Hi, we need a left robot hand for people who build humanoids and research arms. They buy grippers today and then can't pick up a cup or a drill. It should be human-shaped with five fingers, and it comes standing on a display plate, so it can sit on a show table first and go onto an arm later. Plan on 10,000 a year. It's a mid-priced product: cost counts, but it has to feel solid.

What buyers ask for: fingers that curl at least 160 degrees in all and close within 1.5 s in free air, and a thumb that swings at least 70 degrees across the palm. For a second or so it should press with 25 N at any fingertip and 15 N at the thumb tip, and the thumb must stand a 40 N squeeze from the fingers. With the power off, 50 kg must hang from four hooked fingers on a 28 mm handle. An emergency stop cuts the supply, and it mustn't drop what it holds. Keep it under 200 mm from wrist face to fingertip, with the palm under 85 mm wide and 40 mm thick. The hand should weigh under 500 g, or 1.1 kg with its plate. A 2 N nudge at a fingertip mustn't tip it over.

Everything has to fit inside the hand, because the arm ends at the wrist. The wrist face is 35 mm round, with a 16 mm spigot, four M3 threads on a 26 mm circle and a 2 mm dowel 12 mm from the centre. The robot gives 24 V and at most 57 W, with CAN and RS485, all through one six-way Nano-Fit plug. Use is indoors and dry. We have mills, lathes, grinders and an assembly room. Our suppliers do castings, mouldings, powder metal, sheet metal, gears, fasteners, heat treatment, coatings and circuit boards.

---

**What the loads ask**

1. **The hanging load sets the strength, and the fingertip sets the motor.** 50 kg on four fingers is 125 N each. Acting 36 mm from the knuckle, that is 125 × 0.036 = 4.5 N m, held without power. Pressing 25 N at a fingertip takes 2.4 N m (decision 4), but only for a second.

**Six drives for eleven joints**

2. **One motor per finger, with the outer joint linked.** A second drive in the finger would need 10.5 mm from joint to motor face plus a 33 mm motor, or 43.5 mm. The joints are 37 mm apart. Tendons from a forearm are out, because the arm ends at the wrist. So a steel link, anchored in the bracket 8.3 mm from the knuckle, bends the outer joint: 92.6° at the knuckle gives 83° there. The thumb has one drive for its swing and one at its outer joint, and two side links bring its base along.

3. **Worms hold the load.** A back-drivable gear would need a brake for 4.5 N m in every finger. A single-start worm, module 0.5 on a 6 mm pitch diameter, has a lead angle of 4.8°. At a friction of 0.1 the friction angle is about 6°, so it locks itself. The price is efficiency, about 30% by estimate.

4. **One gear train for all six.** A 12 mm coreless motor with an 87:1 planetary head drives a 22-tooth wheel, 1,914:1 in all. 23,900 rpm / 1,914 gives 75°/s.
   - Knuckle: the lever is longest near 20° of bend, where the linked tip turns as fast as the knuckle: 65 + 31 = 96 mm, so 25 N needs 2.4 N m. The drive gives 0.41 × 22 × 0.30 = 2.7 N m at its peak and 0.85 N m continuously.
   - Thumb outer joint: a 40 N squeeze at the tip puts 40 × 81 / 11.5 = 280 N into the links. The wheel then holds 40 × 0.042 + 280 × 0.0076 = 3.8 N m, locked. Pressing with 15 N takes 15/40 of that, 1.4 N m, against a 1.8 N m peak. A 27 mm motor is enough.
   - Thumb swing: the same short drive, 1.8 N m peak and 0.6 N m continuous.

**Carrying 50 kg through small parts**

5. **The worm's thrust stays out of the gearhead.** The hanging load puts 4.5 / 0.0055 = 820 N on the teeth. Two bronze bushes with thrust faces take it into the housing, with 0.05 mm of end float. The worm is hardened stainless steel. The wheels are age-hardened bronze CuNi15Sn8, throated so that two teeth share the load, and their teeth are thickened by 0.2 mm at the worm's expense. They must hold twice the hanging load, 2 × 4.5 = 9 N m, which puts about 660 MPa into the tooth roots. This bronze yields at about 750 MPa, or 10.2 N m. Phosphor bronze costs less but would yield at 5.5 N m, and three fingers alone would take 6 N m each.

6. **Plain pins, not threads, carry the driven joints.** Each knuckle pivot takes 820 + 125 = 945 N in double shear. Its weaker end, tapped M1.6, has 4.9 mm² left: 945 / 2 / 4.9 = 96 MPa.

7. **Metal where a wheel's torque enters.** First segments and thumb tip are die-cast A380, and the knuckle brackets AlSi10MnMg-T6. Twice the hanging load bends the root of a bracket's 5.3 mm tab with 250 × 35.65 × 6 / (12.4 × 5.3²) = 154 MPa. A 4.8 mm tab would see 186 MPa, and A380 yields at about 160 MPa. The stronger alloy is for the upper tapped hole, which leaves 8.3 mm of the width: up to 229 MPa, less what the clamped seat takes, against a yield of 210 to 280 MPa. Fingertips carry no wheel, so they are PA6-GF30. The thumb's bracket, carrier and frame are steel. When the swing drive stalls with the thumb bent against a finger, it presses the tip sideways with about 93 N. I estimate 250 to 310 MPa in frame and carrier, too much for cast aluminium.

8. **A cast frame leads the load to the wrist.** The modules are 12.4 mm wide at 17 to 18 mm pitch, which leaves about 5 mm at the knuckles for the ribs. The pull acts 40 mm ahead of the wrist centre, so a front leg runs past the swing motor to a third foot. Tilting about the rear edge of the side feet, with their two screws helping, its M3 screw takes 500 × 43.8 × 15.3 / (15.3² + 2 × 3.8²) = 1.3 kN, or about 250 MPa. A load-bearing plastic shell would save the frame but would creep round a screw that holds 1.3 kN, so the PC-ABS shells only cover.

**Power and wires**

9. **24 V comes in and 15 V goes to the drives.** All six peaks together draw 4 × 0.75 + 2 × 0.5 = 4 A at 15 V, or 60 W. The processor therefore caps the sum at 3.4 A, 51 W, which leaves 6 W for losses and logic. A servo board behind each motor limits its current and reads a magnet on the rotor.

10. **Only one lead crosses joints.** Three wires run to each drive. The thumb's are silicone-insulated and sleeved, tied near the base pivot, and pass close to the swing axis. The plug enters through a window in the back shell, clear of plate or arm.

**The plate**

11. **Its size answers the nudge.** At the budgeted 865 g and a half-width of 59.5 mm, a push 192 mm up tips it at 8.5 × 59.5 / 192 = 2.6 N. The thumb, about 90 g, moves the centre of mass by some 6 mm when it swings forward, which leaves about 2.4 N. The plate is 120 mm square and 14 mm thick.

**Making it at 10,000 a year**

- Die-cast: frame, first segments and thumb tip in A380; knuckle brackets in AlSi10MnMg, cast under vacuum so that they can be hardened to T6 before machining. All need draft and leaning shut-off faces. Only seats and bores are machined.
- Metal injection moulded 42CrMo4: swing bracket, carrier, thumb frame, finger links. Worm chambers are bored after sintering.
- Moulded: PC-ABS shells (1.6 mm wall) and thumb covers (1.2 mm), PA6-GF30 fingertips, silicone pads moulded onto their carriers.
- Turned: wrist ring, worms, bushes. Wheels are turned and hobbed.
- Cold headed: pivots, joint and link pins, shoulder screws, studs. Thumb links are stamped from C45, and the plate is milled.
- Bought: gear motors, magnets, host socket, dowels, standard screws.

**Assembly and service**

1. Fit the wrist ring to the frame.
2. Build each drive: top bush, worm, thrust bush, gear motor, set screw, magnet, servo board.
3. Dowel and screw the swing drive to the frame. Build the thumb and pivot it on.
4. Build four finger modules. Each goes on with two dowels and two M2.5 screws.
5. Fit main board and leads, shells, thumb covers, then the plate.

For service a finger comes off as a module once the thumb covers and shells are off. The swing bracket's dowels punch out from either side.

**Check against the brief**

What the 50 kg load and the 40 N squeeze still ask for isn't in the model that follows, and the hand can't be released without it.

- Curl 160°: met, 92.6 + 83 = 175.6°.
- Closing in 1.5 s: met in free air, 92.6 / 75 = 1.2 s.
- Thumb swing 70°: met, 78°.
- 25 N at a fingertip: to be tested. The 2.7 N m peak covers the 2.4 N m only if the worm stage passes its estimated 30%. Continuous force is 0.85 / 0.096 = 9 N.
- 15 N at the thumb tip: to be tested; it rests on the 30% efficiency.
- 40 N squeeze: missed, by estimate. It puts 3.8 N m on the thumb's wheel, against an estimated yield of 10.2 N m in the tooth roots. The flanks see about 1,400 × √(3.8 / 4.5) = 1,290 MPa, and the bronze starts to yield at about 1,250 MPa, so this wheel too must be larger or wider. The thumb tip's seat is weaker than the roots: the wheel's flat presses on its edge with about 3,800 × 3 / (4.6 × 4.4²) = 128 MPa, and A380 yields at about 160 MPa, or 4.7 N m. The squeeze also relies on the processor to limit the fingers' summed force. Four fingers at peak would overload the thumb.
- 50 kg, power off: missed. By estimate the roots of the wheels' teeth and of the brackets' tabs hold twice the load, 9 N m a finger, which also covers the 6 N m that each takes if only three fingers bear. The tooth flanks don't hold even the single load: they see 1,400 MPa, and this bronze starts to yield under line contact at about 1.67 × 750 = 1,250 MPa. They need a larger or wider wheel. There is no slip clutch. The rest of the load's path, from first segments to wrist screws, has to be worked out for the same doubled load. In a first segment the wheel's flat then presses on the edge of its seat with about 9,000 × 3 / (4.6 × 4.4²) = 303 MPa, and A380 yields at about 160 MPa; steel segments would bear that but add 46 g to the hand. On the brackets, it has to be settled how much the clamped seat takes off the upper tapped hole.
- Grip kept at emergency stop: to be tested with the final grease; at a friction of 0.1 the worms lock.
- Length: met, 178 mm. Palm: met, 77 mm wide and at most 36 mm thick.
- Mass: the budget is 865 g with the plate, of which the plate takes about 530 g. The steel thumb may bring the total to about 965 g and the hand to 435 g. Both would meet the limits, but steel first segments would leave the hand only 500 − 435 − 46 = 19 g; to be weighed.
- 2 N nudge: met, about 2.4 N with the thumb swung forward.
- 24 V, 57 W: to be tested. The current cap leaves 6 W, which must cover the converter's losses and the logic.
- Everything inside the hand: met; the motors and boards sit in the palm and the thumb.
- Wrist face and plug: met, with a 35 mm ring, 16 mm spigot, four M3 on 26 mm, a 2 mm dowel at 12 mm and a six-way Nano-Fit socket. CAN and RS485: to be tested once the main board's circuit is drawn.
- Indoors and dry: met with open, greased gears and no seals.
- Cost: not costed; suppliers' quotes are needed before release.
- Solid feel: open. The play at a wheel lets a fingertip move about 96 × 0.021 = 2 mm. The buyer has to say whether that will do; if not, backlash and end float must shrink.

Weak spots still open:
- I estimate a flank pressure of about 1,100 MPa at a peak and 1,400 MPa at rest under the 50 kg, so peaks stay short and the wheels are wearing parts. Their life has to be tested.
- The wheels need one radial plunge of the hob. Cut in steps, they keep ledges of 0.04 to 0.09 mm and bear worse.
- Each wheel has about 1.2° of play, so a pose repeats only when approached from one side under the same load.
- With the thumb bent and on its stop, its back cover clears the palm by only about 0.25 mm. The parts' tolerances can use that up, so they must be summed and the notch deepened to suit.

design.py (build123d, millimetres) builds the pieces and their assembly, and ends with product, the parts list, where each made piece names the folder of its shop programs. Its other words: bodies: what moves as one, the first standing still; joins: how the copies of a body hold; joints: a tree, each at 0 in the pose drawn; stops: copies that meet at the end of a range; loops: pins that close a linkage; couples: gears, screws, belts and cables; order: each copy with the way it comes from, and how far; show: about six seconds of the product at work; along: threaded on before the wire is fixed; yearly: how many are made in a year; spec: the ratings, loads, sizes and flows of such a product; drives: what moves each axis; tools: tool points with their payload; unit: two parts of one bought reducer or screw; harnesses: wires and cables with their ends, holds and runs, cut to length. Part 1 of 3:

FILE: design.py
"""Five-finger left hand on its display plate: six worm drives and five linked joints."""

import functools
import math
from bisect import bisect
from collections import namedtuple
from itertools import accumulate

from build123d import *


# A machined hole: kind is "drill", "flat" (flat floor), "ream" or "tap"; lead is the diameter of its chamfered mouth.
Bore = namedtuple("Bore", "at along d depth kind lead through pitch", defaults=("drill", 0, True, 0))
COARSE = {1.4: 0.3, 1.6: 0.35, 2: 0.4, 2.5: 0.45, 3: 0.5}
PX, NX, PY, NY, PZ, NZ = (1, 0, 0), (-1, 0, 0), (0, 1, 0), (0, -1, 0), (0, 0, 1), (0, 0, -1)
DRAFT, CORE_DRAFT, RIB_DRAFT, SKIN_DRAFT = 1.2, 0.6, 2, 1.5
SHUT_OFF = 3  # lean of the faces along which the halves of a mould shut on each other
PIN_D, JOINT_PIN_L, LINK_PIN_L = 2, 12.4, 9
KNURL_D, KNURL_L, PIN_HEAD_D, PIN_SINK_D, LINK_JOURNAL_D = 2.06, 1.1, 2.6, 2.8, 2.5  # knurls bite in metal only
DOWEL_L, LONG_DOWEL_L, DOWEL_HOLE, DOWEL_LEAD = 6, 8, 1.98, 2.6  # ISO 2338 m6
DOWEL_SLIP = 2.03  # takes the free end of a dowel that is pressed into the mating piece
LEAD_IN, EDGE_R = 0.3, 0.5

# Display plate
PLATE_SIDE, PLATE_T, PLATE_R, PLATE_CHAMFER, PLATE_FOOT_CHAMFER = 120, 14, 10, 2, 0.5
PLATE_HOLES = 47.5

# Wrist: heights from the wrist face
RING_D, RING_H = 35, 2.5
RING_NECK_D, RING_TOP = 31, 6
SPIGOT_D, SPIGOT_H, SPIGOT_PLAY = 16, 1.5, 0.06
WRIST_PCD, WRIST_DOWEL_Y, FOOT_R, FOOT_HALF, FOOT_TOP = 26, 12, 11.5, 3.4, 13
FEET = [(-FOOT_R, 0), (FOOT_R, 0), (0, -FOOT_R)]
RING_POCKET_D, RING_POCKET_DEPTH, FOOT_DOWEL_X, FOOT_INSIDE = 10, 4.5, 7, 3.5
WRIST_SCREWS = [(WRIST_PCD / 2 * math.cos(math.radians(a)), WRIST_PCD / 2 * math.sin(math.radians(a))) for a in range(45, 360, 90)]
PLATE_SCREW_SEAT, FOOT_SCREW_SEAT = 11, 3.2

# Axes. Knuckles: x, y, height and fan angle
FINGERS = {"index": (-22.7, -4.5, 98.8, -3), "middle": (-4.8, -2.5, 102.7, 0), "ring": (12.6, -3, 98.8, 3), "little": (29.8, -4.5, 92.7, 5)}
FINGER_RANGE, FINGERTIP_RANGE, SWING_RANGE, THUMB_BASE_RANGE, THUMB_TIP_RANGE = 92.6, 83, 78, 33.5, 62
OVERRUN = 2  # the stops lie this far beyond the ranges
OUTER_JOINT, LINK_ANCHOR = (4.8, 36.6), (2.3, 8)  # y, z from the knuckle
LINK_PIN = (-5.6, 7.9)  # y, z from the outer joint
SWING_AT, SWING_POSE = (-21.2, -13.5, 32.5), 30
THUMB_BASE, THUMB_ANCHOR, THUMB_JOINT, THUMB_RISE = (-9, 15.8), (2.5, 4.9), (10, 51.2), 15  # up, out from the swing wheel
THUMB_LUG = (6.7, -4.4)  # y, z from the thumb's outer joint

# Worm stage, the same at six joints: the wheel turns about x, the worm lies behind it along z
MODULE, TEETH, PRESSURE_ANGLE, BACKLASH = 0.5, 22, 20, 0.03
TOOTH_GAIN = 0.2  # the wheel's teeth are thicker than standard, and the hard worm's thread thinner
WHEEL_R, WHEEL_W, WHEEL_FLAT, WHEEL_HUB_R, WHEEL_CHAMFER = 6.25, 4.6, 3.2, 4.2, 0.3
SECTOR_R = 6.5  # the sectors' rims wrap further round the worm, so that two teeth always bear
HUB_BUSH_D, HUB_BUSH_HEAD_D, HUB_BUSH_L = 4, 4.6, 9.2
SWING_BUSH_FACE, SWING_BUSH_L = 4.65, 2.3
WHEEL_DOWEL_Y, WHEEL_DOWEL_DEPTH, DOWEL_SLOT_L, DOWEL_SLOT_CHAMFER = 2.5, 2, 2.2, 0.15
RELIEF_CUTTER, RELIEF_ARC = 3, (120, 200)
WORM_PITCH_D, BUSH_FACE, END_FLOAT = 6, 4, 0.05
WORM_TOP, WORM_TAIL, WORM_FLAT, WORM_FLAT_END = 6.4, -11, 1, -7.4
ROLLING_R, WORM_HALF = MODULE * TEETH / 2, BUSH_FACE - END_FLOAT / 2
WORM_Y = ROLLING_R + WORM_PITCH_D / 2
WORM_LEAD = math.pi * MODULE
WORM_R, WORM_ROOT_R = WORM_PITCH_D / 2 + MODULE, WORM_PITCH_D / 2 - 1.25 * MODULE
HOB_R, THROAT_R = WORM_PITCH_D / 2 + 1.25 * MODULE, WORM_PITCH_D / 2 - MODULE
LEAD_ANGLE = math.degrees(math.atan(MODULE / WORM_PITCH_D))
SHAFT_PLAY, PRESS, HUB_PRESS = 0.04, 0.03, 0.02
TOP_BORE, TOP_SEAT, TOP_FLANGE_D, TOP_FLANGE_T, TOP_BUSH_L = 2, 3.5, 5.4, 0.5, 2.6
CHAMBER_D, THRUST_BORE, THRUST_BOSS_D, THRUST_SEAT, THRUST_THREAD, THRUST_PITCH = 7.2, 3, 5.6, 8, 8.5, 0.5
THRUST_SHOULDER, THRUST_THREAD_TOP, THRUST_BACK = -4.5, -5.4, -7.3
SPANNER_PCD, SPANNER_D, SPANNER_DEPTH = 5.5, 1.2, 1.3
MOTOR_D, GEARHEAD_L, MOTOR_FACE, GEARHEAD_RATIO = 12, 11, -10.5, 87
FINGER_MOTOR_L, THUMB_MOTOR_L = 33, 27  # with the gearhead
NOSE_D, NOSE_L, NOSE_GROOVE_D, NOSE_GROOVE_AT, SET_SCREW_L = 8.6, 2.9, 8, 1.6, 2
NOSE_KEY_D, NOSE_KEY_R, NOSE_KEY_L = 1.5, 4.7, 1.6  # clocks the gear motor and takes its torque
THUMB_TERMINALS = -90  # turn of a thumb motor's terminals against those of a finger motor
TERMINAL_X, TERMINAL_HOLE, MAGNET_BEHIND, SERVO_BOARD_BEHIND = 4.4, 0.9, 1.3, 4
SERVO_BOARD_SIDE, SERVO_BOARD_R, SERVO_BOARD_T, SERVO_PADS_Y = 11.6, 2, 0.8, 4.4
PIVOT_D, PIVOT_HEAD_D, PIVOT_PROUD, PIVOT_SLOT_W, PIVOT_SLOT_DEPTH = 3, 3.4, 0.2, 0.5, 0.6
CHEEK_IN, CHEEK_OUT, TONGUE, TONGUE_R, WHEEL_SLOT = 4.7, 6.2, 4.55, 4.4, 2.4
PIVOT_SEAT_D, PIVOT_END = 2.98, CHEEK_OUT + 0.05  # a pivot's plain shank is seated in both cheeks
KEEPER_D, KEEPER_L, KEEPER_HEAD_D, KEEPER_HEAD_H, KEEPER_WELL = 1.6, 3, 4, 0.5, (4.5, 1.3)  # screwed home on a pivot's far end, clear of the cheek
HOUSING_FRONT, HOUSING_BACK, HOUSING_TOP, POCKET_FLOOR, HOUSING_FLOOR = 5.8, 14.5, 6.8, -6.8, -9

# Knuckle bracket: side outlines are y, z and a corner radius
TAB_FRONT, TAB_BACK, TAB_END, TAB_HALF, TAB_SCREWS_Z, TAB_DOWEL_X, TAB_DOWEL_Z = -3, 2.3, -25.5, 5.4, (-15, -22.6), 3.3, -18.8
SEAT_TOP, SEAT_RISE, SEAT_STOCK, SEAT_GRIP, SEAT_WELL_D, TAB_MILLED_TO = -11, 0.5, 0.3, 3.5, 5.1, -10
BRACKET_LIP = (-7.8, -5.3)
BRACKET_SIDE = [(HOUSING_BACK, MOTOR_FACE), (HOUSING_BACK, 7, 1.5), (7, 9.8, 5), (2.5, 10.7, 8), (-4.2, 10, 2.5), (-5, -1.5, 5), (*BRACKET_LIP, 0.6), (BRACKET_LIP[0], -6.8, 0.6),
                (-6.4, HOUSING_FLOOR, 0.6), (TAB_FRONT - SEAT_STOCK, HOUSING_FLOOR, 0.6), (TAB_FRONT - SEAT_STOCK, TAB_END, 0.6), (TAB_BACK, TAB_END, 0.6), (TAB_BACK, MOTOR_FACE, 0.4)]

# Finger
SEGMENT_HALF, SEGMENT_SHOULDER, SEGMENT_BEVEL, SEGMENT_BACK, SEGMENT_END_R = 6.25, 11, 1, 9.3, 3.8
SEGMENT_PAD_FROM, SEGMENT_PAD_NOTCH, SEGMENT_PAD_TO, SEGMENT_PAD_SEAT, SEGMENT_PAD_FACE = 13.8, 28.9, 31, -3.6, -5.9
NECK_BACK, NECK_R = 1.08, 2.2  # the neck stops on the link's anchor pin 2 degrees past straight
RIB_PITCH, RIB_DEPTH, SEGMENT_PAD_CORNERS = 1.6, 0.2, (1.3, 0.7)
LINK_HALF, LINK_EYE_R, LINK_DEPTH, LINK_KNEE, LINK_BEVEL, LINK_BEVEL_FROM = 2.2, 1.9, 2.2, (1.8, 6), 0.8, 16
ANCHOR_EYE_R = 1.7  # clears the sector's rim
TIP_HUB_R, TIP_DOME, TIP_LEAN, TIP_LEAN_FROM = 3.1, 7.4, 0.28, 4
TIP_PAD_FROM, TIP_PAD_SEAT, TIP_PAD_CORNER, PAD_PROUD = 13, -6.6, 4.8, 0.3
SEGMENT_PAD_SKIRT, SEGMENT_PAD_SLANT, SEGMENT_REBATE, SEGMENT_WALL = -2.7, 2.6, 5.7, -2.45  # rebate and wall
# z, half width, front, back, fullness of front and back
TIP_ROWS = [(2, 6.2, -7.3, 3.8, 3.6, 3.6), (9, 6.2, -8.1, 3.6, 3.6, 3.2), (14, 6.3, -9.9, 2.8, 3.6, 2.8), (22, 6.3, -12, 0.8, 3.2, 2.5), (31, 6.2, -13.4, -2.6, 2.8, 2.3)]

# Thumb
SIDE_LINK_IN, SIDE_LINK_T, SIDE_LINK_W, SIDE_LINK_EYE_R = 6.3, 1.5, 3, 2.1
SIDE_LINK_OUT = SIDE_LINK_IN + SIDE_LINK_T
SHOULDER_D, SHOULDER_L, SHOULDER_THREAD_L, SHOULDER_HEAD_D, SHOULDER_HEAD_H, SHOULDER_KEY, SHOULDER_KEY_DEPTH = 2.6, 1.6, 1.5, 3.6, 1.1, 1.5, 1
SHOULDER_THREAD, SHOULDER_PITCH = 1.4, 0.2
LUG_SEAT = SIDE_LINK_OUT + SHOULDER_L - 0.1
STUD_HEAD_D, STUD_HEAD_H = 4, 0.6
STUD_D, STUD_L, STUD_EYE_D = 2.02, 5.5, 2.1
CARRIER_BOTTOM, CARRIER_WEB, CARRIER_R, ARM_IN, ARM_OUT, ARM_R, ARM_END = -7.6, 6.7, 4.8, 7.9, 9.3, 2.8, 3.7
THUMB_FRAME_BEVEL = 1.1
RAIL_IN, THUMB_FRAME_BACK = 6.15, 13.5
RAIL_ROOT_IN, RAIL_TAPER_END, RAIL_BELLY = 3.5, -36, (3.8, -23)  # towards the housing the rails thicken round the motor, and a brace runs to each one's belly
BRIDGE_TOP, SADDLE_R = 11.5, 4  # the bridges to the carrier's arms rise on both sides of the servo board
TOE_ANGLE, TOE_R, HEEL_Z = -35, 6.2, 5.4  # stops of the thumb tip
SWING_HALF, SWING_FLANGE, SWING_EAR, SWING_HORN, SWING_BARREL = 5.8, -8.2, 8.2, -10, 2.2
SWING_BASE, SWING_BASE_T, SWING_SCREW_X, SWING_SCREW_Z = 15, 2, 8.7, -3
SWING_DOWELS = [(7.6, 1.3), (-7.6, 1.3)]  # through the bracket's base and the frame, so that a punch drives them out from either side
SWING_EYE_R, SWING_KEY_HOLE = 3.1, 2.5  # the hole lets a key through the frame to the swing motor's set screw
THUMB_TIP_DOME, THUMB_TIP_MID, THUMB_PAD_FROM, THUMB_PAD_SEAT, THUMB_POCKET_END = 12.4, 5, 24.8, 4.4, 10.6
THUMB_TIP_ROWS = [(-6, 9.3, -3.6, 12.4, 4.5, 4.5), (8, 9.1, -3.5, 12.3, 3.8, 4), (17, 8.5, -3.2, 12.1, 3, 3.1), (27, 8, -3.4, 11.7, 2.6, 2.6), (34, 7.8, -4, 11.2, 2.4, 2.4), (40.7, 7.4, -3.8, 10.5, 2.3, 2.2)]
COVER_WALL, COVER_CROWN, COVER_BOW = 1.2, 16, 11
# out, bottom, half width; out, top
COVER_ROWS = [(-20, -14, 11.5), (-14, -14, 11.5), (2, -14, 11.5), (8, -16.4, 11.5), (15, -18, 11.5), (21.5, -17.3, 11.5), (24.3, -16.2, 10.5), (28, -15.1, 9.7), (36, -13.3, 9.7), (44, -10.5, 9.7),
              (53, -6.6, 9.7), (82, -6.6, 9.7)]
COVER_TOP = [(4, 7.8), (10, 10.4), (17, 13), (22.5, 14.8), (29, 15.4), (38, 15), (46, 14.2), (53, 13)]
COVER_SIDE = [(-21, 14.5), (-15.5, 13.4, 2), (-11.5, 7.7, 4), (-4.5, 7.9, 10), (6.5, 11.4, 10), (12, 16.2, 6), (20, 25), (20, 33), (13.6, 39.6, 6), (9.5, 43.2, 4), (1, 44, 6), (-2.6, 48.3, 4), (-4.6, 51.5, 0.8), (-7.6, 48.3, 2), (-21, 46)]
COVER_NOTCH = 30.3
TIE_PIN, TIE_PIN_L, TIE_EYE_R = (-10.8, 10), 14, 1.9  # the thumb's lead is tied to a pin that bridges the thumb frame's rails
COVER_SCREWS, COVER_SCREW_SEAT, SPINE_TAIL = [(11.8, 22), (-12, 34)], 3, 1

# Palm: height, left, right, front, back, fullness of front and back
PALM_ROWS = [(2.6, -18, 18, -18, 18, 2, 2), (6, -18.6, 19.4, -17.8, 17.7, 2, 2), (10, -21.3, 23.6, -17.4, 17.2, 2.2, 2.1), (15, -25.5, 28.4, -17, 16.7, 2.6, 2.3), (21, -29.3, 32.4, -16.7, 16.3, 3.1, 2.5),
             (30, -33, 36.3, -16.5, 16, 3.7, 2.8), (42, -35.4, 38.8, -16.5, 16, 4.2, 3), (55, -36, 40, -16.5, 16, 4.3, 3.2), (68, -36.1, 40.5, -16.5, 16, 4.3, 3.4), (80, -35.2, 40, -16.2, 16, 4.6, 3.5), (98, -31.2, 38.2, -15.2, 15.5, 5, 3.5)]
SHELL_WALL = 1.6
LEFT, RIGHT = 1, 2
SEAM_STRETCHES = ((LEFT, 43, 84), (RIGHT, 5, 74), (LEFT, 4, 18))
PALM_ARCH = [(-42, 85.7), (-30, 90.6), (-20, 93.4), (-10, 95.1), (0, 95.2), (10, 93.6), (20, 90.3), (29, 85.6), (36, 80.8), (45, 73.5)]
ARCH_FRONT_SLOPE, ARCH_CHAMFER = 9, 1.3
ARCH_BACK_SLOPE = 4  # the mould shuts on this slope across the knuckle windows
NOTCH, NOTCH_FLOOR, NOTCH_DRAFT = [(-50, 57), (-7.6, 54.4, 4), (-8.4, 16, 8), (-50, 14.5)], -5.9, 4
NOTCH_WINDOW, NOTCH_TONGUE, NOTCH_COVE = (18.3, 39.3), -5.4, 2  # floor and tongue clear the bent thumb's cover at the swing's open stop
PALM_PAD = [(-32, 68), (-31, 77.6), (-27.4, 82.6), (-19, 86.1), (-9, 87.7), (1, 87.7), (10.7, 85.9), (20.2, 82.4), (28.3, 78), (33, 72.4), (34.8, 64.5), (34.8, 53.2), (33, 40), (29.3, 28.6), (23.1, 20.9), (14.6, 17.4),
            (6.3, 18.8), (0.5, 24), (-2, 32.4), (-2.1, 44.6), (-2.4, 52.5), (-4.8, 57.1), (-10.5, 59.3), (-19.7, 60.1), (-27.4, 60.7), (-30.9, 63.5)]
PALM_PAD_PROUD, PALM_PAD_SUNK, PALM_PAD_BORDER = 0.6, 0.5, 2.2
PALM_GROOVE_PITCH, PALM_GROOVE_R, PALM_GROOVE_DEPTH, PALM_GROOVE_ANGLE = 2.1, 0.8, 0.2, -42
NOTCH_SCREW = (-28.7, 43.8)

# Palm frame and main board
UPPER_WEB, LOWER_WEB, STEP_Z, STAY_Z = (-11, -8.5), (1.5, 3.8), 39.8, 60
STAY_X, STAY_GUSSET_Y = (-30.6, -28.1), -3.8  # a gusset leads the stay into the lower web, behind the notch's floor
BAY_LEFT, BAY_FLOOR, RIB_HALF = -3.5, 43, 1.35
RIBS = [((-12.7, 57), (-13.7, 94.2)), ((2.4, STEP_Z + 1), (3.8, 94.3)), ((17.5, STEP_Z + 1), (20.8, 89.5))]
RIB_HEAD_Y = (-4.5, 9)
LEG_HALF, LEG_FRONT, LEG_BACK, LOWER_WEB_TOP = 4.2, -13.9, -11.4, 48.5
POSTS, POST_END = [(-13.3, 82), (19.8, 76)], 9.4  # long screws pass through them from shell to shell
PALM_SCREW, PALM_SCREW_SEAT, BACK_SCREWS = (14, 46), -6.3, [(-9, 9.6), (9, 9.6)]
SHELL_SEAT = 1.3
TIE_POST, TIE_POST_D, TIE_POST_END = (-1.9, 21.5), 2.2, -3.4  # behind the front leg; the thumb's lead is tied to it beside its plug
BOARD_Y, BOARD_T, BOARD_HOLE, BOARD_SCREWS = 5, 1, 1.8, [(-26, 32), (26.6, 25.2), (-14, 17.5)]
BOARD_OUTLINE = [(-18, 13.4, 2), (20.8, 13.4, 2), (29.8, 23, 3), (32.5, 32, 3), (32.5, 41, 2), (-29.5, 41, 2), (-29.5, 29, 3), (-25, 21, 3)]
FINGER_SOCKETS_X, FINGER_SOCKETS_Z = (-17, -2.5, 7.5, 16.8), 37.4
HOST_SOCKET, SWING_SOCKET, THUMB_SOCKET = (16.5, 18.7), (27.5, 33), (-5, 21)
HOST_WINDOW, INLET_CAPACITOR = (9.8, 9.4), (7.6, 20.8)
HEADER_PITCH, HEADER_W, HEADER_L, HEADER_H, HEADER_LATCH, HEADER_SHIFT = 2.5, 6, 8.4, 8.5, (2.8, 5.2), 1.45  # Molex Nano-Fit 105310, 2 x 3 poles


def point(axis, u, v, w):
    """u, v across the axis in the order x, y, z; w along it."""
    return Vector({"x": (w, u, v), "y": (u, w, v), "z": (u, v, w)}[axis])


def outline(corners, axis, w, inset=0.0):
    """A closed outline through corners (u, v, radius), square to the axis at w, moved inward by inset."""
    spots = [Vector(c[0], c[1]) for c in corners]
    turn = math.copysign(1, sum(a.cross(b).Z for a, b in zip(spots, spots[1:] + spots[:1])))
    bends = []
    for k, corner in enumerate(corners):
        a, b = (spots[k] - spots[k - 1]).normalized(), (spots[(k + 1) % len(spots)] - spots[k]).normalized()
        tip = spots[k] + Vector(-a.Y - b.Y, a.X + b.X) * (turn * inset / (1 + a.dot(b)))
        bend = [tip]
        if len(corner) > 2 and corner[2]:
            radius, half = max(corner[2] - inset * math.copysign(1, a.cross(b).Z * turn), 0.1), math.acos(a.dot(b)) / 2
            bend = [tip - a * radius * math.tan(half), tip + (b - a).normalized() * radius * (1 / math.cos(half) - 1), tip + b * radius * math.tan(half)]
        bends.append([point(axis, p.X, p.Y, w) for p in bend])
    edges = []
    for bend, following in zip(bends, bends[1:] + bends[:1]):
        if len(bend) == 3:
            edges.append(Edge.make_three_point_arc(*bend))
        if (following[0] - bend[-1]).length > 1e-6:
            edges.append(Edge.make_line(bend[-1], following[0]))
    return Wire(edges)


def oblong(u0, u1, v0, v1, r=0, r_far=None):
    """Corners of a rectangle; r_far is the radius of those at v1."""
    r_far = r if r_far is None else r_far
    return [(u0, v0, r), (u1, v0, r), (u1, v1, r_far), (u0, v1, r_far)]


def prism(corners, axis, start, end, draft=0.0, parting=None, inset=0.0):
    """The outline extruded from start to end. With draft it narrows from start, or both ways from the parting."""
    if not draft:
        return Solid.extrude(Face(outline(corners, axis, start, inset)), point(axis, 0, 0, end - start))
    widest, levels = (start, (start, end)) if parting is None else (parting, (start, parting, end))
    return Solid.make_loft([outline(corners, axis, w, inset + abs(w - widest) * math.tan(math.radians(draft))) for w in levels], ruled=True)


def eased(solid, axis, size, rounded=False):
    """The prism with the rims of its two ends chamfered, or rounded."""
    ends = solid.faces().filter_by(axis).sort_by(axis)
    rims = [*ends[0].edges(), *ends[-1].edges()]
    return solid.fillet(size, rims) if rounded else solid.chamfer(size, None, rims)


def post(at, d, axis, start, end, draft=0.0):
    """A round boss or core pin, d across at start."""
    base, length = Plane(point(axis, *at, start), z_dir=point(axis, 0, 0, end - start)), abs(end - start)
    if not draft:
        return Solid.make_cylinder(d / 2, length, base)
    return Solid.make_cone(d / 2, d / 2 - length * math.tan(math.radians(draft)), length, base)


def turned(profile):
    """The profile (radius, z) revolved about z."""
    return Solid.revolve(Face(outline(profile, "y", 0)), 360, Axis.Z)


def tap_drill(bore):
    return round(bore.d - (bore.pitch or COARSE[bore.d]), 2)


def drilled_depth(bore):
    """A blind thread's core hole runs three pitches further."""
    return bore.depth + 3 * COARSE[bore.d] * (not bore.through) if bore.kind == "tap" and not bore.pitch else bore.depth


def bored(bores):
    """What drills, reamers and taps take away."""
    cuts = []
    for bore in bores:
        r, lead = bore.d / 2, max(bore.lead, bore.d) / 2
        profile = [(0, -0.3), (lead, -0.3), *([(lead, 0), (r, lead - r)] if lead > r else []), (r, bore.depth)]
        if bore.through or bore.kind == "flat" or bore.pitch:
            profile.append((0, bore.depth))
        elif bore.kind == "tap":
            profile += [(tap_drill(bore) / 2, bore.depth), (tap_drill(bore) / 2, drilled_depth(bore)), (0, drilled_depth(bore) + 0.18 * tap_drill(bore))]
        else:
            profile.append((0, bore.depth + 0.18 * bore.d))
        cuts.append(Plane(bore.at, z_dir=bore.along) * turned(profile))
    return cuts


def section(z, x0, x1, y0, y1, n_front, n_back, mid, bow, slope, side):
    """The outline across z: two superellipses that meet at y = mid and lean in from there by slope. Its ends lie further along z, by 0.2 times bow at x0 and 1.8 times at x1."""
    x, half, edges = (x0 + x1) / 2, (x1 - x0) / 2, []
    for high, power in ((y0 - mid, n_front), (y1 - mid, n_back)):
        lean, fine = min(slope * abs(high), 0.6 * half), []
        for k in range(201):
            rise, across = math.sin(k * math.pi / 200) ** (2 / power) * (0 < k < 200), math.cos(k * math.pi / 200)
            across = math.copysign(abs(across) ** (2 / power), across)
            fine.append((x + (half - lean * rise) * across, mid + high * rise, z + bow * across * (across + 0.8)))
        run = [0, *accumulate(math.dist(a, b) for a, b in zip(fine, fine[1:]))]
        spots = [(bisect(run, s := run[-1] * k / 16) - 1, s) for k in range(1, 16)]
        points = [fine[0], *(tuple(a + (b - a) * (s - run[i]) / (run[i + 1] - run[i]) for a, b in zip(fine[i], fine[i + 1])) for i, s in spots), fine[-1]]
        ways = [Vector(-lean, way * high, 0).normalized() * (run[-1] / 16) for way in (1, -1)]
        edges.append(Edge.make_spline(points, ways, parameters=list(range(17)), scale=False))
    return Wire([edges[side > 0], Edge.make_line(fine[-1], fine[0])] if side else edges)


def even(rows, count):
    """Rows at even steps, on curves that pass through the given ones and never overshoot them."""
    steps = [math.hypot(b[0] - a[0], max(abs(v - u) for u, v in zip(a[1:5], b[1:5]))) for a, b in zip(rows, rows[1:])]
    rates = [[(v - u) / h for u, v in zip(a, b)] for a, b, h in zip(rows, rows[1:], steps)]
    slopes = [rates[0], *([2 * p * q / (p + q) if p * q > 0 else 0 for p, q in zip(a, b)] for a, b in zip(rates, rates[1:])), rates[-1]]
    out = []
    for i in range(count):
        s, k = i * sum(steps) / (count - 1), 0
        while k < len(steps) - 1 and s > steps[k]:
            s, k = s - steps[k], k + 1
        t, h = s / steps[k], steps[k]
        out.append([(1 + 2 * t) * (1 - t) ** 2 * a + t * (1 - t) ** 2 * h * p + t * t * (3 - 2 * t) * b + t * t * (t - 1) * h * q for a, b, p, q in zip(rows[k], rows[k + 1], slopes[k], slopes[k + 1])])
    return out


def rate(rows, k, column):
    a, b = rows[max(k - 1, 0)], rows[min(k + 1, len(rows) - 1)]
    return (b[column] - a[column]) / (b[0] - a[0])


def within(rows, wall):
    """The rows of the room inside a wall."""
    return [(r[0], *(r[i] + wall * math.hypot(1, rate(rows, k, i)) * (1 if i % 2 else -1) for i in range(1, 5)), *r[5:]) for k, r in enumerate(rows)]


def domed(rows, depth, lean=0.0):
    """The rows with a dome on their far end."""
    z, x0, x1, y0, y1, n_front, n_back, mid, bow = rows[-1]
    dome = []
    for angle in (12, 24, 36, 48, 58, 67, 75, 83):
        f, along = math.cos(math.radians(angle)), depth * math.sin(math.radians(angle))
        centre = mid - lean * along
        dome.append((z + along, x0 * f, x1 * f, centre + (y0 - mid) * f, centre + (y1 - mid) * f, n_front, n_back, centre, bow))
    return [*rows, *dome]


def sculpted(rows, count=22, side=0, ribs=0.0, draft=SKIN_DRAFT):
    """A smooth solid along z through rows (z, x0, x1, y0, y1, n_front, n_back, mid, bow); ribs sinks every other section."""
    rows = even(rows, count)
    slopes = [math.tan(math.radians(draft)) * min(math.hypot(1, max(abs(rate(rows, k, 1)), abs(rate(rows, k, 2)))), 4) for k in range(count)]
    for row in rows[1:-3:2]:
        row[3] += ribs
    return Solid.make_loft([section(*row, slope, side) for row, slope in zip(rows, slopes)])


# Places
HAND = Pos(0, 0, PLATE_T)
KNUCKLES = [Pos(x, y, z) * Rot(0, fan, 0) for x, y, z, fan in FINGERS.values()]
SWING = Plane(SWING_AT, x_dir=PZ, z_dir=NX).location
CARRIER = SWING * Rot(SWING_POSE, 0, 0)
THUMB_ON_CARRIER = Pos(THUMB_JOINT[0], 0, THUMB_JOINT[1]) * Rot(0, THUMB_RISE, 0) * Rot(0, 0, 90)
THUMB = CARRIER * THUMB_ON_CARRIER


def on_thumb(up, out):
    """A place given from the swing wheel, as y, z from the thumb's outer joint."""
    spot = (THUMB_ON_CARRIER.inverse() * Pos(up, 0, out)).position
    return spot.Y, spot.Z


def on_palm(spot):
    """A place on the swing bracket's base, as x, z of the palm."""
    return SWING_AT[0] - spot[1], SWING_AT[2] + spot[0]


def spanning(a, b):
    """The place of a link that runs along its z from a to b, both given as y, z."""
    return Pos(0, *a) * Rot(math.degrees(math.atan2(a[0] - b[0], b[1] - a[1])), 0, 0)


LINK_END = (OUTER_JOINT[0] + LINK_PIN[0], OUTER_JOINT[1] + LINK_PIN[1])
LINK_LENGTH = math.dist(LINK_ANCHOR, LINK_END)
SIDE_LINK_LENGTH = math.dist(on_thumb(*THUMB_ANCHOR), THUMB_LUG)

# Machined holes
WORM_BORES = [Bore((0, WORM_Y - NOSE_KEY_R, MOTOR_FACE), PZ, NOSE_KEY_D + 0.05, NOSE_KEY_L + 0.4, through=False),
              Bore((0, WORM_Y, MOTOR_FACE), PZ, NOSE_D, NOSE_L + 0.1, "flat", NOSE_D + 0.6, False),
              Bore((0, WORM_Y, MOTOR_FACE), PZ, THRUST_SEAT, THRUST_SHOULDER - MOTOR_FACE, "flat", through=False),
              Bore((0, WORM_Y, MOTOR_FACE), PZ, CHAMBER_D, BUSH_FACE + TOP_FLANGE_T - MOTOR_FACE, "flat", through=False),
              Bore((0, WORM_Y, MOTOR_FACE), PZ, THRUST_THREAD, THRUST_THREAD_TOP + 0.1 - MOTOR_FACE, "tap", through=False, pitch=THRUST_PITCH),
              Bore((0, WORM_Y, BUSH_FACE + TOP_FLANGE_T), PZ, TOP_SEAT, 2.6, "ream", TOP_SEAT + 0.5)]
SET_SCREW_BORE = Bore((0, HOUSING_BACK, MOTOR_FACE + NOSE_GROOVE_AT), NY, 2, SET_SCREW_L, "tap")
SPANNER_BORES = [Bore((s * SPANNER_PCD / 2, 0, 0), PZ, SPANNER_D, SPANNER_DEPTH, through=False) for s in (-1, 1)]
PIVOT_BORE = Bore((CHEEK_OUT, 0, 0), NX, PIVOT_SEAT_D, 2 * CHEEK_OUT, "ream", PIVOT_HEAD_D)
KEEPER_BORE = Bore((0, 0, 0), PZ, KEEPER_D, KEEPER_L + 0.6, "tap", KEEPER_D + 0.2, False)
BRACKET_BORES = [*WORM_BORES, SET_SCREW_BORE, PIVOT_BORE, Bore((CHEEK_OUT, *LINK_ANCHOR), NX, PIN_D, 2 * CHEEK_OUT, "ream", PIN_SINK_D),
                 *(Bore((0, TAB_FRONT, z), PY, 2.5, TAB_BACK - TAB_FRONT, "tap", 3) for z in TAB_SCREWS_Z),
                 *(Bore((s * TAB_DOWEL_X, TAB_FRONT, TAB_DOWEL_Z), PY, DOWEL_HOLE, DOWEL_L / 2, "ream", DOWEL_LEAD, False) for s in (-1, 1))]
TONGUE_BORES = [Bore((TONGUE, 0, 0), NX, HUB_BUSH_D, 2 * TONGUE, "ream", HUB_BUSH_HEAD_D)]
SWING_BORES = [*WORM_BORES, SET_SCREW_BORE._replace(at=(0, SWING_BASE, SET_SCREW_BORE.at[2]), depth=SET_SCREW_L + SWING_BASE - HOUSING_BACK),
               Bore((-TONGUE, 0, 0), PX, HUB_BUSH_D - 0.2, TONGUE, lead=HUB_BUSH_HEAD_D), *TONGUE_BORES,
               *(Bore((x, SWING_BASE, SWING_SCREW_Z), NY, 2.2, SWING_BASE_T) for x in (-SWING_SCREW_X, SWING_SCREW_X)),
               *(Bore((x, SWING_BASE, z), NY, DOWEL_HOLE, SWING_BASE_T, "ream", DOWEL_LEAD) for x, z in SWING_DOWELS)]
THUMB_FRAME_BORES = [*WORM_BORES, SET_SCREW_BORE, *(Bore((s * SIDE_LINK_OUT, *on_thumb(*TIE_PIN)), (-s, 0, 0), DOWEL_HOLE, SIDE_LINK_OUT - RAIL_IN, "ream", 2.3) for s in (-1, 1)),
                     PIVOT_BORE._replace(at=(-CHEEK_OUT, 0, 0), along=PX),
                     *(Bore((s * SIDE_LINK_OUT, *on_thumb(*THUMB_BASE)), (-s, 0, 0), SHOULDER_THREAD, SIDE_LINK_OUT - RAIL_IN, "tap", pitch=SHOULDER_PITCH) for s in (-1, 1))]
CARRIER_BORES = [Bore((CARRIER_BOTTOM, 0, 0), PX, *KEEPER_WELL, through=False), PIVOT_BORE,
                 *(Bore((THUMB_ANCHOR[0], s * CHEEK_OUT, THUMB_ANCHOR[1]), (0, -s, 0), PIN_D, CHEEK_OUT + 0.5, "ream", 2.4) for s in (-1, 1)),
                 *(Bore((THUMB_BASE[0], s * ARM_OUT, THUMB_BASE[1]), (0, -s, 0), SHOULDER_D, ARM_OUT - ARM_IN, "ream", SHOULDER_D + 0.4) for s in (-1, 1)),
                 *(Bore((0, s * WHEEL_DOWEL_Y, CARRIER_WEB), NZ, DOWEL_HOLE, CARRIER_WEB - WHEEL_FLAT, "ream", DOWEL_LEAD) for s in (-1, 1))]
WHEEL_DOWEL_BORE = Bore((0, -WHEEL_DOWEL_Y, WHEEL_FLAT), NZ, DOWEL_HOLE, WHEEL_DOWEL_DEPTH, "ream", 2.3, False)
SEGMENT_BORES = [*TONGUE_BORES, Bore((SEGMENT_HALF, *OUTER_JOINT), NX, PIN_D, 2 * SEGMENT_HALF, "ream", PIN_SINK_D)]
FINGERTIP_BORES = [Bore((TONGUE, 0, 0), NX, PIN_D, 2 * TONGUE, "ream", DOWEL_LEAD), Bore((TONGUE, *LINK_PIN), NX, LINK_JOURNAL_D, TONGUE, "ream"),
                   Bore((-TONGUE, *LINK_PIN), PX, PIN_D, TONGUE, "ream")]
LINK_BORES = [Bore((LINK_HALF, 0, z), NX, PIN_D, 2 * LINK_HALF, "ream", LINK_JOURNAL_D - SHAFT_PLAY) for z in (0, LINK_LENGTH)]
SIDE_LINK_BORES = [Bore((SIDE_LINK_T, 0, 0), NX, STUD_EYE_D, SIDE_LINK_T, "ream"), Bore((SIDE_LINK_T, 0, SIDE_LINK_LENGTH), NX, SHOULDER_THREAD, SIDE_LINK_T, "tap", pitch=SHOULDER_PITCH)]
NOTCH_POST_END = NOTCH_FLOOR + 1.3 + SHELL_SEAT
SWING_SCREWS = [on_palm((s * SWING_SCREW_X, SWING_SCREW_Z)) for s in (-1, 1)]
TAB_SCREWS = [(knuckle * Pos(0, TAB_FRONT - SEAT_GRIP, z)).position for knuckle in KNUCKLES for z in TAB_SCREWS_Z]
TAB_DOWELS = [(knuckle * Pos(s * TAB_DOWEL_X, TAB_FRONT, TAB_DOWEL_Z)).position for knuckle in KNUCKLES for s in (-1, 1)]
FRAME_BORES = [*(Bore(tuple(spot), PY, 2.7, SEAT_GRIP) for spot in TAB_SCREWS),
               *(Bore(tuple(spot), NY, DOWEL_SLIP, spot.Y - UPPER_WEB[0], "ream", DOWEL_LEAD) for spot in TAB_DOWELS),
               *(Bore((x, LOWER_WEB[1], z), NY, DOWEL_SLIP, LOWER_WEB[1] - LOWER_WEB[0], "ream", DOWEL_LEAD) for x, z in map(on_palm, SWING_DOWELS)),
               Bore(tuple(point("y", *on_palm((0, SET_SCREW_BORE.at[2])), LOWER_WEB[1])), NY, SWING_KEY_HOLE, LOWER_WEB[1] - LOWER_WEB[0]),
               *(Bore((s * FOOT_DOWEL_X, 0, RING_TOP), PZ, DOWEL_SLIP, DOWEL_L / 2 + 0.5, "ream", DOWEL_LEAD, False) for s in (-1, 1)),
               *(Bore((x, y, z), way, 2.2, (POST_END - UPPER_WEB[0]) / 2 + 0.5) for x, z in POSTS for y, way in ((UPPER_WEB[0], PY), (POST_END, NY))),
               Bore((PALM_SCREW[0], PALM_SCREW_SEAT, PALM_SCREW[1]), NY, 1.6, PALM_SCREW_SEAT - UPPER_WEB[0]),
               Bore((NOTCH_SCREW[0], NOTCH_POST_END, NOTCH_SCREW[1]), PY, 1.6, LOWER_WEB[1] - NOTCH_POST_END, "tap", 2),
               *(Bore((x, LOWER_WEB[0], z), PY, 2, 3.1, "tap", 2.4) for x, z in SWING_SCREWS),
               *(Bore((x, POST_END, z), NY, 1.6, 3.5, "tap", 2, False) for x, z in BACK_SCREWS),
               *(Bore((x, BOARD_Y, z), NY, 1.6, BOARD_Y - LOWER_WEB[0], "tap", 2) for x, z in BOARD_SCREWS),
               *(Bore((x, y, RING_TOP), PZ, 3, 6.2, "tap", 3.5, False) for x, y in FEET)]
RING_POCKET = Bore((0, 0, RING_TOP), NZ, RING_POCKET_D, RING_POCKET_DEPTH, through=False)
RING_BORES = [*(Bore((x, y, 0), PZ, 3, RING_TOP, "tap", 3.5) for x, y in WRIST_SCREWS),
              *(Bore((x, y, 0), PZ, 6, FOOT_SCREW_SEAT, "flat", through=False) for x, y in FEET),
              *(Bore((x, y, 0), PZ, 3.2, RING_TOP) for x, y in FEET),
              *(Bore((s * FOOT_DOWEL_X, 0, RING_TOP), NZ, DOWEL_HOLE, DOWEL_L / 2, "ream", DOWEL_LEAD, False) for s in (-1, 1)),
              Bore((0, WRIST_DOWEL_Y, 0), PZ, DOWEL_HOLE, LONG_DOWEL_L / 2, "ream", DOWEL_LEAD, False)]
PLATE_CORNERS = [(a * PLATE_HOLES, b * PLATE_HOLES) for a, b in ((1, 1), (-1, 1), (-1, -1), (1, -1))]
PLATE_SIDES = [(a * PLATE_HOLES, b * PLATE_HOLES) for a, b in ((1, 0), (0, 1), (-1, 0), (0, -1))]
PLATE_BORES = [*(Bore((x, y, PLATE_T), NZ, 3, PLATE_T, "tap", 3.6) for x, y in PLATE_CORNERS),
               *(Bore((x, y, PLATE_T), NZ, 4.2, PLATE_T, "drill", 6.6) for x, y in PLATE_SIDES),
               Bore((0, WRIST_DOWEL_Y, PLATE_T), NZ, 2.1, 5, "drill", 2.6, False),
               *(Bore((x, y, PLATE_T), NZ, 3.4, PLATE_T) for x, y in WRIST_SCREWS),
               *(Bore((x, y, 0), PZ, 6.5, PLATE_SCREW_SEAT, "flat", through=False) for x, y in WRIST_SCREWS)]

THUMB_TIP_BORES = [*TONGUE_BORES, *(Bore((s * LUG_SEAT, *THUMB_LUG), (-s, 0, 0), SHOULDER_D, SHOULDER_L, "ream", SHOULDER_D + 0.4) for s in (-1, 1))]


@functools.cache
def palm_body(wall=0.0, side=0):
    """The palm's outer body, or the room inside the wall, which runs past the wrist opening and the seam."""
    rows = [(*row, 0, 0) for row in PALM_ROWS]
    if wall:
        rows = [(*row[:7], -side, 0) for row in within(rows, wall)]
        rows[0] = (rows[0][0] - 1, *rows[0][1:])
    return sculpted(rows, 24, side)


@functools.cache
def palm_face():
    return max(palm_body(side=-1).faces(), key=lambda f: -f.position_at(0.5, 0.5).Y * (f.geom_type != GeomType.PLANE))


def palm_front(x, z):
    """The y of the palm's front."""
    return palm_face().find_intersection_points(Axis((x, -30, z), PY))[0][0].Y


def above_arch(side, drop=0.0):
    """All that lies above the palm's arched top, which falls away from the seam."""
    slope = math.tan(math.radians(ARCH_BACK_SLOPE if side > 0 else ARCH_FRONT_SLOPE))
    arch = [Vector(x, -3 * side, z + 3 * slope - drop) for x, z in PALM_ARCH]
    corners = [arch[-1], arch[-1] + Vector(0, 0, 50), arch[0] + Vector(0, 0, 50), arch[0]]
    rim = Wire([Edge.make_spline(arch), *(Edge.make_line(a, b) for a, b in zip(corners, corners[1:]))])
    return Solid.extrude(Face(rim), Vector(0, side, -slope) * 28)


def thumb_notch(wall=0.0):
    """The recess round the thumb's root, whose floor blends into its walls."""
    notch = prism(NOTCH, "y", NOTCH_FLOOR + wall, -24, -NOTCH_DRAFT, inset=-wall)
    return notch.fillet(NOTCH_COVE + wall, notch.faces().sort_by(Axis.Y)[-1].edges().sort_by(Axis.X)[1:])


@functools.cache
def shell_outside(side):
    with BuildPart() as skin:
        add(palm_body(side=side))
        add(above_arch(side), mode=Mode.SUBTRACT)
        chamfer([e for e in skin.edges() if e.center().Z > 70 and abs(e.center().Y) > 1], ARCH_CHAMFER)
        if side < 0:
            add(thumb_notch(), mode=Mode.SUBTRACT)
            fillet([e for e in max(skin.faces(), key=lambda f: f.area).edges() if 10 < e.center().Z < 60 and e.center().Y < NOTCH_FLOOR - 1], 1.2)
    return skin.part


@functools.cache
def shell_room(side):
    with BuildPart() as room:
        add(palm_body(SHELL_WALL, side))
        add(above_arch(side, SHELL_WALL), mode=Mode.SUBTRACT)
        if side < 0:
            add(thumb_notch(SHELL_WALL), mode=Mode.SUBTRACT)
    return room.part


def knuckle_windows():
    """Openings in the arch for the four brackets, which are widest at the seam, and for the frame between them."""
    windows = []
    for knuckle in KNUCKLES:
        side = [(CHEEK_OUT + 0.2, BRACKET_LIP[0] - 0.2, 1.5), (CHEEK_OUT + 0.35, -knuckle.position.Y), (CHEEK_OUT + 0.2, WORM_Y + MOTOR_D / 2 + 0.2, 4.6)]
        windows.append(knuckle * prism([*side, *((-x, *rest) for x, *rest in reversed(side))], "z", -14.5, 2))
    return [*windows, prism(oblong(-20, 27, RIB_HEAD_Y[0] - 0.2, RIB_HEAD_Y[1] + 0.2), "z", 84, 100)]


def palm_pad_prism(inset=0.0):
    """The palm pad's outline, drawn through the front wall."""
    spots = [Vector(x, -25, z) for x, z in PALM_PAD]
    ways = [(b - a).normalized() for a, b in zip(spots[-1:] + spots, spots[1:] + spots[:1])]
    rim = Edge.make_spline([p + Vector(w.Z, 0, -w.X) * inset for p, w in zip(spots, ways)], periodic=True)
    return Solid.extrude(Face(Wire([rim])), Vector(0, 19, 0))


def screw_well(at, seat, out, d=1.6):
    """The counterbore and clearance hole of a shell screw whose head bears at y = seat."""
    return post(at, 2 * d + 0.3, "y", seat, seat + 9 * out, -DRAFT) + post(at, d + 0.2, "y", seat + out, seat - (SHELL_SEAT + 0.01) * out)


def palm_shell_recesses():
    """What the mould's cavity half forms in the palm shell."""
    return [palm_pad_prism() - Pos(0, PALM_PAD_SUNK, 0) * palm_body(side=-1), screw_well(NOTCH_SCREW, NOTCH_POST_END - SHELL_SEAT, -1)]


def palm_shell_pilots():
    """Blind holes in the palm shell's bosses, for screws that form their own thread."""
    return [post(at, d, "y", UPPER_WEB[0] + 0.5, UPPER_WEB[0] - 3.5, CORE_DRAFT) for at, d in (*((at, 1.6) for at in POSTS), (PALM_SCREW, 1.1))]


def notch_window():
    """The opening for the swing bracket, with a slot for its ear."""
    (low, high), (x, z) = NOTCH_WINDOW, on_palm((SWING_EAR + 0.5, SWING_FLANGE + 0.5))
    return prism([(-45, low), (-5, low), (-5, z), (x, z, 0.4), (x, high, 0.6), (-45, high)], "y", -11.8, 1, -DRAFT)


def seam_band(outer, inner, y0, y1, stretches=SEAM_STRETCHES):
    """Strips inside the seam on both edges of the palm, between two depths of the wall; they narrow toward y0."""
    rows, taper = even([(*r, 0, 0) for r in PALM_ROWS], 48), (y1 - y0) * math.tan(math.radians(DRAFT))

    def rim(column, low, high, y, less):
        a, b = ([Vector(row[column], y, row[0]) for row in within(rows, wall) if low < row[0] < high] for wall in (outer + less, inner - less))
        return Wire([Edge.make_spline(a), Edge.make_line(a[-1], b[-1]), Edge.make_spline(b[::-1]), Edge.make_line(b[0], a[0])])

    return [Solid.make_loft([rim(*stretch, y0, taper), rim(*stretch, y1, 0)], ruled=True) for stretch in stretches]


def seam_rebates():
    return seam_band(0.92, 2.2, -1, 0.5)


def seam_lips():
    """The back shell's lips, and its tongue that closes the palm's edge behind the thumb."""
    low, high = NOTCH_WINDOW
    tongue = seam_band(0.1, 1.5, NOTCH_TONGUE, 0.4, [(LEFT, low - 3, high + 3)])[0] & prism(oblong(-45, 0, low + 0.2, high - 0.2), "y", 1, NOTCH_TONGUE - 1, CORE_DRAFT)
    return [*seam_band(1.07, 1.55, -0.8, 0.4), tongue]


def palm_shell_room():
    """The palm shell's inside, round its screw bosses."""
    return shell_room(-1) - [*(post(at, 4.4, "y", UPPER_WEB[0], -18, -DRAFT) for at in (*POSTS, PALM_SCREW)), post(NOTCH_SCREW, 5.4, "y", NOTCH_POST_END, NOTCH_FLOOR, -DRAFT)]

def back_shell_room():
    """The back shell's inside, round its screw bosses."""
    return shell_room(1) - [post(at, d, "y", POST_END, 19, -DRAFT) for places, d in ((POSTS, 6.2), (BACK_SCREWS, 5.4)) for at in places]


def make_palm_shell():
    with BuildPart() as shell:
        add(shell_outside(-1))
        add(palm_shell_room(), mode=Mode.SUBTRACT)
        add([*palm_shell_recesses(), *palm_shell_pilots()], mode=Mode.SUBTRACT)
        add([*knuckle_windows(), notch_window()], mode=Mode.SUBTRACT)
        add(seam_rebates(), mode=Mode.SUBTRACT)  # rebate for the back shell's lip
    return shell.part


def back_shell_recesses():
    """Screw wells, and the window for the host's socket, whose plug goes in from behind."""
    (x, z), (w, h) = HOST_SOCKET, HOST_WINDOW
    window = prism(oblong(x - w / 2, x + w / 2, z - h / 2, z + h / 2, 0.8), "y", POST_END, 19, -SHUT_OFF)
    return [*(screw_well(at, POST_END + SHELL_SEAT, 1, d) for places, d in ((POSTS, 2), (BACK_SCREWS, 1.6)) for at in places), window]


def make_back_shell():
    with BuildPart() as shell:
        add(shell_outside(1))
        add(back_shell_room(), mode=Mode.SUBTRACT)
        add(back_shell_recesses(), mode=Mode.SUBTRACT)
        add(knuckle_windows(), mode=Mode.SUBTRACT)
        add(seam_lips())
    return shell.part


def palm_grooves():
    """Slanting grooves that follow the pad's crown and run out short of its edge."""
    field = palm_pad_prism(PALM_PAD_BORDER).faces().sort_by(Axis.Y)[0]
    grooves = []
    for k in range(-15, 18):
        line = Pos(0, field.center().Y, 55) * Rot(0, -PALM_GROOVE_ANGLE, 0) * Edge.make_line((-70, 0, k * PALM_GROOVE_PITCH), (70, 0, k * PALM_GROOVE_PITCH))
        for stretch in (line.intersect(field) or ShapeList()).edges():
            if stretch.length > 5:
                spots = [stretch.position_at(i / 8) for i in range(9)]
                path = Edge.make_spline([Vector(p.X, palm_front(p.X, p.Z) - PALM_PAD_PROUD + PALM_GROOVE_DEPTH - PALM_GROOVE_R, p.Z) for p in spots])
                start = Plane(path @ 0, x_dir=(path % 0).cross(Vector(PY)).cross(-(path % 0)), z_dir=path % 0)
                grooves.append(Solid.sweep(Face(Wire.make_circle(PALM_GROOVE_R, start)), path))
    return grooves


def make_palm_pad():
    skin = palm_body(side=-1)
    with BuildPart() as pad:
        add(palm_pad_prism())
        add(Pos(0, -PALM_PAD_PROUD, 0) * skin, mode=Mode.INTERSECT)
        add(Pos(0, PALM_PAD_SUNK, 0) * skin, mode=Mode.SUBTRACT)
        add(palm_grooves(), clean=False, mode=Mode.SUBTRACT)
    return pad.part


def wheel_slot():
    """The slot in a segment's tongue; its roof is the key that the wheel's flat bears on."""
    return prism(oblong(-WHEEL_SLOT + 0.04, WHEEL_SLOT - 0.04, -5, 5), "z", WHEEL_FLAT, -7, -CORE_DRAFT)


def segment_core():
    """The passage for the link, and the fork for the fingertip."""
    tube = prism(oblong(-CHEEK_IN, CHEEK_IN, SEGMENT_WALL, 7.4, 0.5, 1.2), "z", 34, 14, CORE_DRAFT)
    throat = prism(oblong(-WHEEL_SLOT - 0.1, WHEEL_SLOT + 0.1, 0, 7, 0.4, 0), "z", 14.5, 5.9, CORE_DRAFT)
    fork = prism([(-8, 24.5), (0, 24.5), (0.3, 33.2), (12, 33.2), (12, 44), (-8, 44)], "x", -6, 6)
    return tube + throat + (fork & prism(oblong(-CHEEK_IN - 0.1, CHEEK_IN + 0.1, -10, 14), "z", 43.55, 20, CORE_DRAFT))


def link_slot():
    """The slot in a first segment's back, through which the link's knee swings."""
    return prism(oblong(-WHEEL_SLOT, WHEEL_SLOT, 6.5, 11), "z", 18, SEGMENT_SHOULDER - 1, -CORE_DRAFT)


def segment_pad_room():
    """The seat on a first segment's front and the rebates in its sides, round which its pad is moulded."""
    side = [(-7, SEGMENT_PAD_FROM), (-TONGUE_R, SEGMENT_PAD_FROM), (SEGMENT_PAD_SKIRT, SEGMENT_PAD_FROM + SEGMENT_PAD_SLANT, 2), (SEGMENT_PAD_SKIRT, SEGMENT_PAD_TO, 0.6), (-7, SEGMENT_PAD_TO)]
    return prism(side, "x", -7, 7, -CORE_DRAFT, parting=0) - prism(oblong(SEGMENT_PAD_SEAT, 0, 0, 40), "x", -SEGMENT_REBATE, SEGMENT_REBATE, CORE_DRAFT, parting=0)


def segment_body():
    y, z = OUTER_JOINT
    side = [(-TONGUE_R, SEGMENT_SHOULDER), (SEGMENT_BACK, SEGMENT_SHOULDER, 1), (y + SEGMENT_END_R, z - 1), (y + SEGMENT_END_R, z + SEGMENT_END_R, 3.7), (y - 2, z + SEGMENT_END_R, 3.7),
            (-TONGUE_R, SEGMENT_PAD_TO - 0.8)]
    across = oblong(-SEGMENT_HALF - 0.05, SEGMENT_HALF + 0.05, -TONGUE_R - 1, SEGMENT_BACK + 0.1, 0, 2.7)
    bevel = [(SEGMENT_HALF - SEGMENT_BEVEL - 1, SEGMENT_SHOULDER - 1), (SEGMENT_HALF + 1, SEGMENT_SHOULDER - 1), (SEGMENT_HALF + 1, SEGMENT_SHOULDER + SEGMENT_BEVEL + 1)]
    body = eased(prism(side, "x", -SEGMENT_HALF, SEGMENT_HALF, DRAFT, parting=0), Axis.X, 0.7, rounded=True) & prism(across, "z", 0, 45)
    return body - [prism([(s * x, height) for x, height in bevel], "y", -6, 11) for s in (-1, 1)]


def segment_casting():
    tongue = [(-TONGUE_R, 13), (-TONGUE_R, -TONGUE_R, 4.35), (TONGUE_R, -TONGUE_R, 4.35), (TONGUE_R, 4.3, 1), (NECK_BACK, 6.6, NECK_R), (NECK_BACK, 9.4, NECK_R), (5, 11.4), (5, 13)]
    with BuildPart() as segment:
        add(segment_body())
        add(eased(prism(tongue, "x", -TONGUE, TONGUE, DRAFT, parting=0), Axis.X, LEAD_IN))
        add([segment_core(), wheel_slot(), link_slot(), segment_pad_room()], mode=Mode.SUBTRACT)
    return segment.part


def make_first_segment():
    with BuildPart() as segment:
        add(segment_casting())
        add(bored(SEGMENT_BORES), mode=Mode.SUBTRACT)
    return segment.part


def segment_pad_reliefs():
    """Room in the pad's far end for the fingertip and the link."""
    return [prism(oblong(-CHEEK_IN - 0.5, CHEEK_IN + 0.5, SEGMENT_PAD_NOTCH, 35, 0.7), "y", -8, 0), prism([(SEGMENT_PAD_SEAT + 0.1, 26.5), (SEGMENT_PAD_SEAT + 0.1, 30), (SEGMENT_PAD_SEAT - 1, 30)], "x", -2.5, 2.5)]


def make_segment_pad():
    half, low, high = SEGMENT_HALF + 0.15, SEGMENT_PAD_FROM - 0.1, SEGMENT_PAD_TO + 0.1
    ribs = [(SEGMENT_PAD_FACE + 1.6 * RIB_DEPTH * (k % 2), SEGMENT_PAD_FROM + 1.3 + k * RIB_PITCH / 2, 0.5 if k % 2 else 1) for k in range(19)]
    side = [(0, low), (SEGMENT_PAD_FACE + 0.5, low, 0.8), *ribs, (SEGMENT_PAD_FACE + 0.6, high, 1), (0, high)]
    with BuildPart() as pad:
        add(prism(oblong(-half, half, SEGMENT_PAD_FACE - 0.05, 0, 1.8, 0), "z", low - 0.05, high + 0.05))
        for end, radius in zip((0, -1), SEGMENT_PAD_CORNERS):
            fillet(pad.edges().group_by(Axis.Z)[end], radius)
        add(prism(side, "x", -7, 7), mode=Mode.INTERSECT)
        add(segment_pad_room(), mode=Mode.INTERSECT)
        add(segment_pad_reliefs(), mode=Mode.SUBTRACT)
    return pad.part


def fingertip_rows(proud=0.0):
    rows = [(z, -w - proud, w + proud, front - proud, back + proud, nf, nb, (TIP_LEAN_FROM - z) * TIP_LEAN, 0) for z, w, front, back, nf, nb in TIP_ROWS]
    return domed(rows, TIP_DOME + proud, TIP_LEAN)


def tip_pad_room():
    return prism([(-16, TIP_PAD_FROM - 0.6), (TIP_PAD_SEAT, TIP_PAD_FROM + 0.2, TIP_PAD_CORNER), (TIP_PAD_SEAT, 45), (-16, 45)], "x", -9, 9)


def tip_pocket():
    """The cored pocket that keys the pad."""
    floor = prism([(-8, 15), (0.4, 15), (-2.1, 24, 20), (-5.6, 33), (-8, 33)], "x", -5, 5)
    return prism(oblong(-3.7, 3.7, 15.5, 31.5, 1, 3), "y", TIP_PAD_SEAT - 0.5, 2, 2) & floor


def tip_slot():
    """The slot for the link's eye."""
    side = [(-12, -4), (-2.9, -4), (-2.9, 3.4), (1.2, 3.8, 1), (1.2, 12.2, 1), (-12, 12.6)]
    return prism(side, "x", -3, 3) & prism(oblong(-WHEEL_SLOT + 0.1, WHEEL_SLOT - 0.1, -6, 15), "y", 2, -13, -CORE_DRAFT)


def pin_recess(side):
    """The well round an end of the link pin, with the lead-in of its bore."""
    lead = (LINK_JOURNAL_D if side > 0 else PIN_D) / 2 + 0.25
    return Plane((side * TONGUE, *LINK_PIN), z_dir=(side, 0, 0)) * turned([(0, -0.5), (lead - 0.5, -0.5), (lead, 0), (1.65, 0), (1.8, 2.5), (0, 2.5)])


def fingertip_moulding():
    y, z = LINK_PIN
    tongue = [(TIP_HUB_R, 7), (TIP_HUB_R, -TIP_HUB_R, 3.05), (-1.8, -TIP_HUB_R, 3.05), (y - 2.5, z - 0.9, 2), (y - 2, z + 2.6), (-2, z + 2.6)]
    with BuildPart() as tip:
        add(sculpted(fingertip_rows()))
        add(prism([(6, 4.9), (0, 4.55), (-12, 11), (-12, 0), (6, 0)], "x", -8, 8), mode=Mode.SUBTRACT)
        add(tip_pad_room(), mode=Mode.SUBTRACT)
        add(eased(prism(tongue, "x", -TONGUE, TONGUE), Axis.X, LEAD_IN))
        add([tip_slot(), tip_pocket(), pin_recess(-1), pin_recess(1)], mode=Mode.SUBTRACT)
    return tip.part


def make_fingertip():
    with BuildPart() as tip:
        add(fingertip_moulding())
        add(bored(FINGERTIP_BORES), mode=Mode.SUBTRACT)
    return tip.part


def make_tip_pad():
    with BuildPart() as pad:
        add(sculpted(fingertip_rows(PAD_PROUD)[1:], 43, ribs=RIB_DEPTH))
        add(tip_pad_room(), mode=Mode.INTERSECT)
        add(tip_pocket())
    return pad.part


def thumb_tip_rows(proud=0.0):
    rows = [(z, -w - proud, w + proud, front - proud, back + proud, nf, nb, THUMB_TIP_MID, 0) for z, w, front, back, nf, nb in THUMB_TIP_ROWS]
    return domed(rows, THUMB_TIP_DOME + proud)


def thumb_pad_room():
    return prism([(-9, THUMB_PAD_FROM - 1.2), (THUMB_PAD_SEAT, THUMB_PAD_FROM + 1.8, 7), (THUMB_PAD_SEAT, 60), (-9, 60)], "x", -11, 11)
